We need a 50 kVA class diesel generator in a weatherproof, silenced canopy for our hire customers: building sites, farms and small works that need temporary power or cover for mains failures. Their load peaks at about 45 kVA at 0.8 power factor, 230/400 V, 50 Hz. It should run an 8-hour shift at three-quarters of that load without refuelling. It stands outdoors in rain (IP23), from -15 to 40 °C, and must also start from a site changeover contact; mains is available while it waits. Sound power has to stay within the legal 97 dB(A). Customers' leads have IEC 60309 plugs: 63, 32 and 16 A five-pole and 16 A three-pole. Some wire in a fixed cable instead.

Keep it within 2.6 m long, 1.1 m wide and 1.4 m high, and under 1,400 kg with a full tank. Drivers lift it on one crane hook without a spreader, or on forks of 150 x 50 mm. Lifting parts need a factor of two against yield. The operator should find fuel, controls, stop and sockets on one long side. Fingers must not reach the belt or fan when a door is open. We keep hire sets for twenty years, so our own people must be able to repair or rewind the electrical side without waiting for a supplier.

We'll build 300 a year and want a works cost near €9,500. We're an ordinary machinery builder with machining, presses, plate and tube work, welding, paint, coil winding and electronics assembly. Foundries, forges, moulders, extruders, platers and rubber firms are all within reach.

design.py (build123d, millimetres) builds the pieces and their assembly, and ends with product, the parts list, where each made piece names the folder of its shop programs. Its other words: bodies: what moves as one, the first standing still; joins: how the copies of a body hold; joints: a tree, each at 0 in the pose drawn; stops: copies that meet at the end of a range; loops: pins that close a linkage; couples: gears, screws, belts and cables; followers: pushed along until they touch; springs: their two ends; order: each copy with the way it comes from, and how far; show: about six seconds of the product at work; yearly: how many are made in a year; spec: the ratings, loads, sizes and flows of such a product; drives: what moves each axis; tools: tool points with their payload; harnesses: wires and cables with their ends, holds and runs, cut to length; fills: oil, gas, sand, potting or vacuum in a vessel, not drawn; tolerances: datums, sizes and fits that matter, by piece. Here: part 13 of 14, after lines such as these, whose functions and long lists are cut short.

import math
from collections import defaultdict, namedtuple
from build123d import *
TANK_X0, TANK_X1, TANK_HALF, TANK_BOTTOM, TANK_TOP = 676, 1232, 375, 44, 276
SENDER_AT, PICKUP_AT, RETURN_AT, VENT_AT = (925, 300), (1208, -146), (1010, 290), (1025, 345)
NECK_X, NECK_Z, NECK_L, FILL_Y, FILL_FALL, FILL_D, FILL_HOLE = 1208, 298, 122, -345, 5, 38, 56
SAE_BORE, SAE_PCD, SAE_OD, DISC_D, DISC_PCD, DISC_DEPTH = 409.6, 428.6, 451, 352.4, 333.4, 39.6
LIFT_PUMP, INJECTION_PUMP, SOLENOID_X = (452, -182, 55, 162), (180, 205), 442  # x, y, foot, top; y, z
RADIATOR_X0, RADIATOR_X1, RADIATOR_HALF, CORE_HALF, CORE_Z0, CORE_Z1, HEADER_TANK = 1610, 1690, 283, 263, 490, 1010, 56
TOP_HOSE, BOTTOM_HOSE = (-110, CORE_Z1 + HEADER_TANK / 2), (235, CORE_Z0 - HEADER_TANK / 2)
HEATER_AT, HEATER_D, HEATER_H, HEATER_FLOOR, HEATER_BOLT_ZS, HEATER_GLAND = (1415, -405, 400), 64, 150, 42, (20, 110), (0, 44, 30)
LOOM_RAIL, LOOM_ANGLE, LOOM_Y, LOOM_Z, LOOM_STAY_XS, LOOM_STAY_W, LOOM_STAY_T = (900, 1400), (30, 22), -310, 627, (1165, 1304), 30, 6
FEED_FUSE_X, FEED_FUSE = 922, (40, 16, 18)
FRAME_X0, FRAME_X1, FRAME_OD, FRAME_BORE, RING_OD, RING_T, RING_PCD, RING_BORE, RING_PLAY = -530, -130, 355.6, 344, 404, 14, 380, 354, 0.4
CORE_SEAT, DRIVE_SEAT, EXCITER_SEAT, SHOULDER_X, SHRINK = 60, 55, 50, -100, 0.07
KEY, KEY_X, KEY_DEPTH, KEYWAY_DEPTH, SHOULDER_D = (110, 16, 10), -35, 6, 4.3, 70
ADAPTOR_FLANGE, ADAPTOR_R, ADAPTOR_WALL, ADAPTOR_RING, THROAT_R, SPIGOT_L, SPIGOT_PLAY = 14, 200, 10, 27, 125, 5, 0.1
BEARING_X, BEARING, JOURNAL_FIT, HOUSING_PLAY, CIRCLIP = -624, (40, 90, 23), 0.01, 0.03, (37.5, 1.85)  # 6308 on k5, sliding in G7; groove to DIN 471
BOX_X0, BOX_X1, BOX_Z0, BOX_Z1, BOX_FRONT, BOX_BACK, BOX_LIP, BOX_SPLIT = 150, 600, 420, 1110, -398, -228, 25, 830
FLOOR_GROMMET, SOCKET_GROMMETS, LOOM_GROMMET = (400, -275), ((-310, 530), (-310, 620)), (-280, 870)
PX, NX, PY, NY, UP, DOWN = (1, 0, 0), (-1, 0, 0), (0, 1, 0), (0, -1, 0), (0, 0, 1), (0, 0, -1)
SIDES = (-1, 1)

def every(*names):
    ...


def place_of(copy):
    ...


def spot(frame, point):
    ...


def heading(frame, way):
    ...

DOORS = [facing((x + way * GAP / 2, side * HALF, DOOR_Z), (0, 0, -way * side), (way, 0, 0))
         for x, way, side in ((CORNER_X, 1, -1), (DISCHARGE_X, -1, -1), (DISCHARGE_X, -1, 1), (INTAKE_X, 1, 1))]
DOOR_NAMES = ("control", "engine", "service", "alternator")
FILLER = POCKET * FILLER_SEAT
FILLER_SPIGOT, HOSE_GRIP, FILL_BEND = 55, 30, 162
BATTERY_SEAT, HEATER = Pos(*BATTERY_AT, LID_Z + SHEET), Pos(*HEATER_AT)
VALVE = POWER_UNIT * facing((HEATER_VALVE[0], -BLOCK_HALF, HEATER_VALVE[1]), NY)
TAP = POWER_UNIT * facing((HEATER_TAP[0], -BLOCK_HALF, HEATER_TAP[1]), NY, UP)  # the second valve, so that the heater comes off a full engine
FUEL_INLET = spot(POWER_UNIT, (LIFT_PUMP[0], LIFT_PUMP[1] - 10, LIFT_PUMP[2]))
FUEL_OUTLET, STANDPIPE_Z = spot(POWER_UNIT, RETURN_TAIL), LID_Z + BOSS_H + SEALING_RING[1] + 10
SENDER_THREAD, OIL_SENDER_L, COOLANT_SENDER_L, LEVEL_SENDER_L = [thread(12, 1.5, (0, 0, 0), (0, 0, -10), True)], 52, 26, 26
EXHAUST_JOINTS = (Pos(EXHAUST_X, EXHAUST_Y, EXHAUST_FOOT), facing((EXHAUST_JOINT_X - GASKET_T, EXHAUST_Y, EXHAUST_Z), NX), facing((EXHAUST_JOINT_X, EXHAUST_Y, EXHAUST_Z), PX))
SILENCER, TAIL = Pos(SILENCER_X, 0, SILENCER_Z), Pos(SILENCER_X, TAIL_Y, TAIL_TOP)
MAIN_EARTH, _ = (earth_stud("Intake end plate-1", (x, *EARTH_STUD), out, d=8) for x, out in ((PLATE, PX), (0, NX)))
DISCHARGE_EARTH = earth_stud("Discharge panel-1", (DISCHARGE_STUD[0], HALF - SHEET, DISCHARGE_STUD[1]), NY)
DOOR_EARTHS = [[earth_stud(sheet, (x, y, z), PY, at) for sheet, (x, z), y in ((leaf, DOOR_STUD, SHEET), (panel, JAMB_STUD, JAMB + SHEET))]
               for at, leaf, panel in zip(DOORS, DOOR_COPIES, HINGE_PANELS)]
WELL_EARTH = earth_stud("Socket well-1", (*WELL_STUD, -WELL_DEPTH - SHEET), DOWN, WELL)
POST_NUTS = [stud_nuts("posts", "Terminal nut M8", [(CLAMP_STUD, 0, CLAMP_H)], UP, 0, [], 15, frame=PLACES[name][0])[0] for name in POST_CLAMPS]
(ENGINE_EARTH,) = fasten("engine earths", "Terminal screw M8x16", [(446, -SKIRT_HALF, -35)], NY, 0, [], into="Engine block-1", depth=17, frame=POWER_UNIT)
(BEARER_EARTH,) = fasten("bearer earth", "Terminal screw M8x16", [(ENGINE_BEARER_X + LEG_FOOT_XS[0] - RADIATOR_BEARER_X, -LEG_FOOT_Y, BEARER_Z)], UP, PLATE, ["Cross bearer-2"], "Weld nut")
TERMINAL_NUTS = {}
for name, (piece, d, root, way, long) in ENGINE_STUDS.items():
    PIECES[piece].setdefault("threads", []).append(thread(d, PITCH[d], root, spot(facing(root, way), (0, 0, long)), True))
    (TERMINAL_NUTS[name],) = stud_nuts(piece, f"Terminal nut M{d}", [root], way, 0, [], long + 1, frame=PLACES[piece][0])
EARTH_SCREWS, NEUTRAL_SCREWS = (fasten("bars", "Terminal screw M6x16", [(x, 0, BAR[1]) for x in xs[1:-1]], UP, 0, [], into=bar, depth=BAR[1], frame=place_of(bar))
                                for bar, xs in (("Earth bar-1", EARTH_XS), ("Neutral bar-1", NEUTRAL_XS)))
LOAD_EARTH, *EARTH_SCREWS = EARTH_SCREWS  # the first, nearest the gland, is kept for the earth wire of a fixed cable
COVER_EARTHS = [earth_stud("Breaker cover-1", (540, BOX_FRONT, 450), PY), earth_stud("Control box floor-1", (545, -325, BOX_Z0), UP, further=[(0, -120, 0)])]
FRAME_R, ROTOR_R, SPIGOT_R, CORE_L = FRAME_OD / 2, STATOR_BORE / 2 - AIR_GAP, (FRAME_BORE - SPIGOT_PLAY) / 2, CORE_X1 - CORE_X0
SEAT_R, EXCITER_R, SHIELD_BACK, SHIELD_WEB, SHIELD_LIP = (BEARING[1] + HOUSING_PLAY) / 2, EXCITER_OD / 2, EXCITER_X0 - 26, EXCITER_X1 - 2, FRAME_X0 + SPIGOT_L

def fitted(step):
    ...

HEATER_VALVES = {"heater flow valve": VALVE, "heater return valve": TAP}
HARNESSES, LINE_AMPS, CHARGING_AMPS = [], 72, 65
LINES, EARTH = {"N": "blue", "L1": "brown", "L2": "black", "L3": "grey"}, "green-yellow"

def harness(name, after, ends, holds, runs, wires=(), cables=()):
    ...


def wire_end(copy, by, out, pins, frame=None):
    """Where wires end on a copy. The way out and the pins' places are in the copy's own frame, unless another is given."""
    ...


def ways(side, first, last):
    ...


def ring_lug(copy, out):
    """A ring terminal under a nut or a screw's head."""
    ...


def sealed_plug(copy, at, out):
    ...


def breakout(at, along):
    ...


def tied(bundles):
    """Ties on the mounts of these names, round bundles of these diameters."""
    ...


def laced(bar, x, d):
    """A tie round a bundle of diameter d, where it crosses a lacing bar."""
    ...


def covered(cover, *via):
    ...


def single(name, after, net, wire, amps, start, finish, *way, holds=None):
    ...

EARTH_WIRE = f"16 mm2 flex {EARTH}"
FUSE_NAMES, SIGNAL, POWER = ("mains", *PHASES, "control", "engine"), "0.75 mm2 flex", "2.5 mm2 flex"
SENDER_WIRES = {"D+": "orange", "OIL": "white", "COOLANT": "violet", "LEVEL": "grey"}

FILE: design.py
harness("Emergency stop cable", "@emergency stop",
        {"ways": ways(-1, 10, 11), "contact": wire_end("Stop contact block-1", "ferrule", DOWN, {11: (-5, 0, -48), 12: (5, 0, -48)})},
        {"lacing": laced("Grommet lacing bar-3", 13, 5.6), **tied({"stop side": 5.6, "well top": 5.6})},
        [["ways", 140, (515, -285, 880), "lacing", 138, (BOX_X1, -293, 866), "stop side", 325, (640, -320, 1065), "well top", 230, (960, -350, 1050), "contact"]],
        cables=[{"kind": "2x0.75 cable", "d": 5.6, "from": "ways", "to": "contact", "cores": [["+12V", "10", "11", "brown", 0.3], ["STOP", "11", "12", "blue", 0.3]]}])

# ---- Engine loom, in corrugated conduit along the loom rail
ENGINE_PLUG, LOAD = {"by": "Deutsch 12", "at": (722, -250, 668), "row": UP}, "1.5 mm2 flex"
ENGINE_WAYS = (  # by pin of the plug: the terminal, the net, the wire, its amps, and where it goes on the engine
    (1, "FUSED B+", "2 mm2 flex red", 6, "fuse out.1"), (2, "GND", "2 mm2 flex black", 5, "starter 31.1"), (3, "PUMP", f"{LOAD} brown", 3, "pump.1"),
    (4, "START", "2 mm2 flex blue", 0, "starter 50.1"), (5, "D+", f"{SIGNAL} {SENDER_WIRES['D+']}", 0.1, "charger D+.1"),
    *[(way, net, f"{SIGNAL} {SENDER_WIRES[net]}", 0, f"{net}.1") for way, net in enumerate(("OIL", "COOLANT", "LEVEL"), 6)],
    (9, "GND", f"{SIGNAL} black", 0, "COOLANT.2"), (9, "GND", f"{SIGNAL} black", 0, "splice.1"), (3, "PUMP", f"{LOAD} brown", 2, "solenoid.1"))
ENGINE_LUGS = {"starter 30": NY, "starter 50": (0, -1, 1), "starter 31": NY, "charger B+": NY, "charger D+": NY}
FUSE_OUT, FUSE_IN = (wire_end("Feed fuse holder-1", "lead", (s, 0, 0), {1: (s * FEED_FUSE[0] / 2, 0, FEED_FUSE[2] / 2)}) for s in SIDES)
single("Control feed", fitted("loom rail")[-1], "B+", f"{POWER} red", 6, ring_lug(TERMINAL_NUTS["starter 30"], (0, -1, -0.7)), FUSE_IN, 110, (1090, -315, 585), "rail", 90,
       holds={"rail": {"tie": "Loom rail-1", **breakout((1030, LOOM_Y + 12, LOOM_Z - 2), PX)}})
harness("Engine loom", fitted("loom rail")[-1], {
    "plug": ENGINE_PLUG | {"out": PX, "mates": "Engine lead.plug"}, **{name: ring_lug(TERMINAL_NUTS[name], out) for name, out in ENGINE_LUGS.items()},
    "pump": sealed_plug("Lift pump-1", (LIFT_PUMP[0], LIFT_PUMP[1] - 30, LIFT_PUMP[3] - 16), NY),
    "solenoid": sealed_plug("Injection pump-1", (SOLENOID_X, INJECTION_PUMP[0], INJECTION_PUMP[1] + 62), UP),
    **{net: sealed_plug(f"{name} sender-1", (0, 0, long), UP) for net, name, long in (
        ("OIL", "Oil pressure", OIL_SENDER_L), ("COOLANT", "Coolant temperature", COOLANT_SENDER_L), ("LEVEL", "Fuel level", LEVEL_SENDER_L))},
    "fuse out": FUSE_OUT, "splice": {"by": "splice", **breakout((965, 165, 705), (1, 1, -2))}}, {
    **tied({"block left": 14, "block right": 14, "block side": 5.5, "filter head": 14}),
    "fork": breakout((830, -250, 668), PX), "charger": breakout((1375, -320, 765), (-0.4, 0, 1)), "rail face": {"tie": "Loom rail-1", **breakout((1145, LOOM_Y - 4, LOOM_Z + 10), PX)},
    **{f"rail {k + 1}": {"tie": "Loom rail-1", **breakout((x, LOOM_Y + 21, LOOM_Z + 14), PX)} for k, x in enumerate((950, 1070, 1215, 1330))}}, [
    covered("conduit 13", "plug", 82, "fork", 136, "rail 1", 120, "rail 2", 145, "rail 3", 115, "rail 4", 174, (1385, -300, 690), "charger"),
    ["rail 2", 158, (1110, -322, 648), (1112, -310, 600), "starter 30"], ["rail 3", 149, (1150, -268, 642), (1115, -272, 622), "starter 50"],
    ["rail 2", 94, (1105, -305, 655), "rail face", 130, (1180, -305, 590), "starter 31"], covered("sleeve", "rail 3", 90, (1245, -268, 664), "pump"),
    ["fork", 115, "fuse out"], ["charger", 135, "charger B+"], ["charger", 135, "charger D+"], covered("sleeve", "charger", 300, (1335, -300, 870), (1348, -200, 938), "COOLANT"),
    covered("conduit 10", "fork", 300, (920, -215, 670), (936, -160, 705), "block left", 140, "block right", 115, "splice", 100, "filter head"),
    covered("sleeve", "splice", 115, "block side", 365, (970, 160, 480), (930, 285, 410), "LEVEL"), covered("sleeve", "filter head", 145, (1115, 240, 650), "OIL"),
    covered("sleeve", "filter head", 370, (1180, 225, 700), (1220, 215, 835), "solenoid")], [
    *[[net, f"plug.{pin}", finish, wire, amps] for pin, (_, net, wire, amps, finish) in enumerate(ENGINE_WAYS, 1)],
    ["B+", "charger B+.1", "starter 30.1", "10 mm2 silicone red", CHARGING_AMPS], ["GND", "pump.2", "starter 31.1", f"{LOAD} black", 3],
    ["GND", "solenoid.2", "starter 31.1", f"{LOAD} black", 2], ["GND", "OIL.2", "splice.1", f"{SIGNAL} black"], ["GND", "LEVEL.2", "splice.1", f"{SIGNAL} black"]])
harness("Engine lead", "@control box", {"ways": ways(-1, 1, 9), "plug": ENGINE_PLUG | {"out": NX, "mates": "Engine loom.plug", "fitted_in_place": True}},
        {"lacing": laced("Grommet lacing bar-3", -9, 12), **tied({"box side": 12})}, [covered("tape", "ways", 149, (495, -268, 880), "lacing", 146, (BOX_X1, -272, 864), "box side", 146, "plug")],
        [[net, f"ways.{way}", f"plug.{pin}", wire, amps] for pin, (way, net, wire, amps, _) in enumerate(ENGINE_WAYS, 1)])
harness("Heater cable", "@control box",
        {"ways": ways(-1, 17, 19), "heater": {"on": "Coolant heater-1", "by": "lead", "at": spot(HEATER, HEATER_GLAND), "out": PY}},
        {"lacing": laced("Grommet lacing bar-3", 3, 7.1), **tied({"heater side": 7.1}),
         **{f"rail {k + 1}": {"tie": "Loom rail-1", **breakout((x, LOOM_Y + 6, LOOM_Z + 6), PX)} for k, x in enumerate((990, 1115, 1245, 1385))}},
        [["ways", 125, (525, -275, 885), "lacing", 140, (BOX_X1, -284, 862), "heater side", 465, (640, -268, 700), (720, -262, 690), (860, -262, 690),
          "rail 1", 126, "rail 2", 131, "rail 3", 141, "rail 4", 275, (1432, -308, 600), (1415, -310, 470), "heater"]],
        cables=[{"kind": "3x1.5 rubber cable", "d": 7.1, "from": "ways", "to": "heater",
                 "cores": [["FUSED L", "17", "1", "brown", 4.4], ["MAINS N", "18", "2", "blue", 4.4], ["PE", "19", "3", EARTH]]}])

# ---- Battery cables; the starter takes 250 A for some seconds
BATTERY_WIRE = "35 mm2 flex"
single("Battery plus", "@heater", "BATTERY+", f"{BATTERY_WIRE} red", CHARGING_AMPS, ring_lug(POST_NUTS[0], PX), ring_lug(TERMINAL_NUTS["isolator in"], NX),
       405, (1040, -360, 470), (1170, -350, 515))
single("Starter cable", "@heater", "B+", f"{BATTERY_WIRE} red", CHARGING_AMPS, ring_lug(TERMINAL_NUTS["isolator out"], NX), ring_lug(TERMINAL_NUTS["starter 30"], (0, -0.3, -1)),
       305, (1240, -320, 530), (1135, -295, 525))
single("Battery minus", "@heater", "GND", f"{BATTERY_WIRE} black", CHARGING_AMPS, ring_lug(POST_NUTS[1], (0.8, 0.6, 0)), ring_lug(TERMINAL_NUTS["starter 31"], (0, -0.3, -1)),
       230, (1215, -305, 455), (1195, -258, 485))

# ---- Earthing
BOND_WIRE = f"6 mm2 flex {EARTH}"
single("Engine earth", "@power unit", "PE", EARTH_WIRE, 0, ring_lug(ENGINE_EARTH, DOWN), ring_lug(BEARER_EARTH, NX), 300, (1264, -160, 425), (1260, -265, 320))
single("Main earth", "@control box", "PE", EARTH_WIRE, 0, ring_lug(EARTH_SCREWS[1], DOWN), ring_lug(MAIN_EARTH, UP),
       300, (*FLOOR_GROMMET, BOX_Z0), (340, -262, 400), "box floor", 280, (90, -230, 370), (60, -212, 282), holds=tied({"box floor": 7.3}))
single("Panel earth", "@control panel", "PE", f"{POWER} {EARTH}", 0, ring_lug(fitted("box earth")[1], UP), ring_lug(fitted("panel earth")[1], UP), 195, (170, -350, 890), (195, -385, 900))
single("Breaker cover earth", "@control box", "PE", BOND_WIRE, 0, ring_lug(COVER_EARTHS[1], NX), ring_lug(COVER_EARTHS[0], NX), 190, (440, -358, 440))
FOOT_BOLTS = [copy for copy in fitted("panels") if copy in every("Bolt M8x20")]
PANEL_EARTHS = {  # from a nut to the nearest foot bolt: the ways that the two lugs point, and the strap's
    "Corner post": (fitted("Corner post-1")[1], DOWN, PX, 145), "Filler panel": (fitted("Filler panel-1")[1], DOWN, PX, 125), "Discharge panel": (DISCHARGE_EARTH, DOWN, PX, 125),
    "Intake panel": (fitted("Intake panel-1")[1], DOWN, PX, 540, (74, 400, 700), (74, 400, 360)), "Socket well": (WELL_EARTH, DOWN, PY, 174)}
for name, (nut, out, foot_out, *way) in PANEL_EARTHS.items():
    foot_bolt = min(FOOT_BOLTS, key=lambda copy: (place_of(copy).position - place_of(nut).position).length)
    single(f"{name} earth", "@socket well", "PE", BOND_WIRE, 0, ring_lug(nut, out), ring_lug(foot_bolt, foot_out), *way)
for name, at, (on_door, on_jamb) in zip(DOOR_NAMES, DOORS, DOOR_EARTHS):  # along the hinge
    single(f"{name.capitalize()} door earth", f"@{name} door", "PE", f"4 mm2 flex {EARTH}", 0, ring_lug(on_door, heading(at, DOWN)), ring_lug(on_jamb, heading(at, (1, 0, 1.5))), 272,
           spot(at, (55, 60, -140)))

# ======================================================================================================================
# Flows: filler to tank, tank to lift pump, spill to tank; engine through radiator; block to heater to head; exhaust
# ======================================================================================================================
HEATER_LOOP = (spot(TAP, (0, 0, 5)), spot(HEATER, (0, 0, HEATER_H / 2)), spot(VALVE, (0, 0, 5)))
FLOWS = [
    {"of": "diesel", "bar": 0, "in": spot(FILLER, (0, 0, 10)), "out": (NECK_X, 0, TANK_TOP - 20), "bore": 30},
    {"of": "diesel", "bar": 0.3, "in": (*PICKUP_AT, TANK_TOP), "out": FUEL_INLET, "bore": 5},
    {"of": "diesel", "bar": 0.3, "in": FUEL_OUTLET, "out": (*RETURN_AT, TANK_TOP), "bore": 5},
    {"of": "water", "bar": 1, "in": (RADIATOR_X0 - HOSE_GRIP, *TOP_HOSE), "out": (RADIATOR_X0 - HOSE_GRIP, *BOTTOM_HOSE)},
    *[{"of": "water", "bar": 1, "in": start, "out": end, "open": dict.fromkeys(HEATER_VALVES, 0), "shut": dict.fromkeys(HEATER_VALVES, 90), "bore": 10}
      for start, end in zip(HEATER_LOOP, HEATER_LOOP[1:])],
    {"of": "exhaust", "bar": 0.05, "in": spot(EXHAUST_JOINTS[0], (0, 0, 5)), "out": spot(TAIL, (0, 0, -5)), "open": {"rain flap": 60}},
]

WEIGHT = 12000  # newtons, with a full tank


def close_fits(face, *fits):
    """An alternator piece, measured from a face (x, radius) and its first round. A fit is (x, diameter, grade, position, roughness)."""
    return {"general": "ISO 2768-mK", "datums": [(face[0], face[1], 0), (fits[0][0], fits[0][1] / 2, 0)],
            "features": [{"at": (x, d / 2, 0), "size": grade, "position": zone, "ra": ra} for x, d, grade, zone, ra in fits]}


TOLERANCES = {  # sizes are drawn at the middle of their bands
    "Rotor shaft": close_fits((SHOULDER_X, SHOULDER_D / 2 - 2), (BEARING_X + BEARING[2] / 2, BEARING[0] + JOURNAL_FIT, "js5", 0.03, 0.8)),
    "End shield": close_fits((FRAME_X0, RING_PCD / 2), (FRAME_X0 + SPIGOT_L / 2, 2 * SPIGOT_R, "js7", 0.05, 1.6), (BEARING_X + BEARING[2] / 2, 2 * SEAT_R, "JS7", 0.05, 1.6)),
    "Adaptor": close_fits((0, SAE_PCD / 2), (SPIGOT_L / 2, SAE_BORE - SPIGOT_PLAY, "js7", 0.05, 1.6)),
}
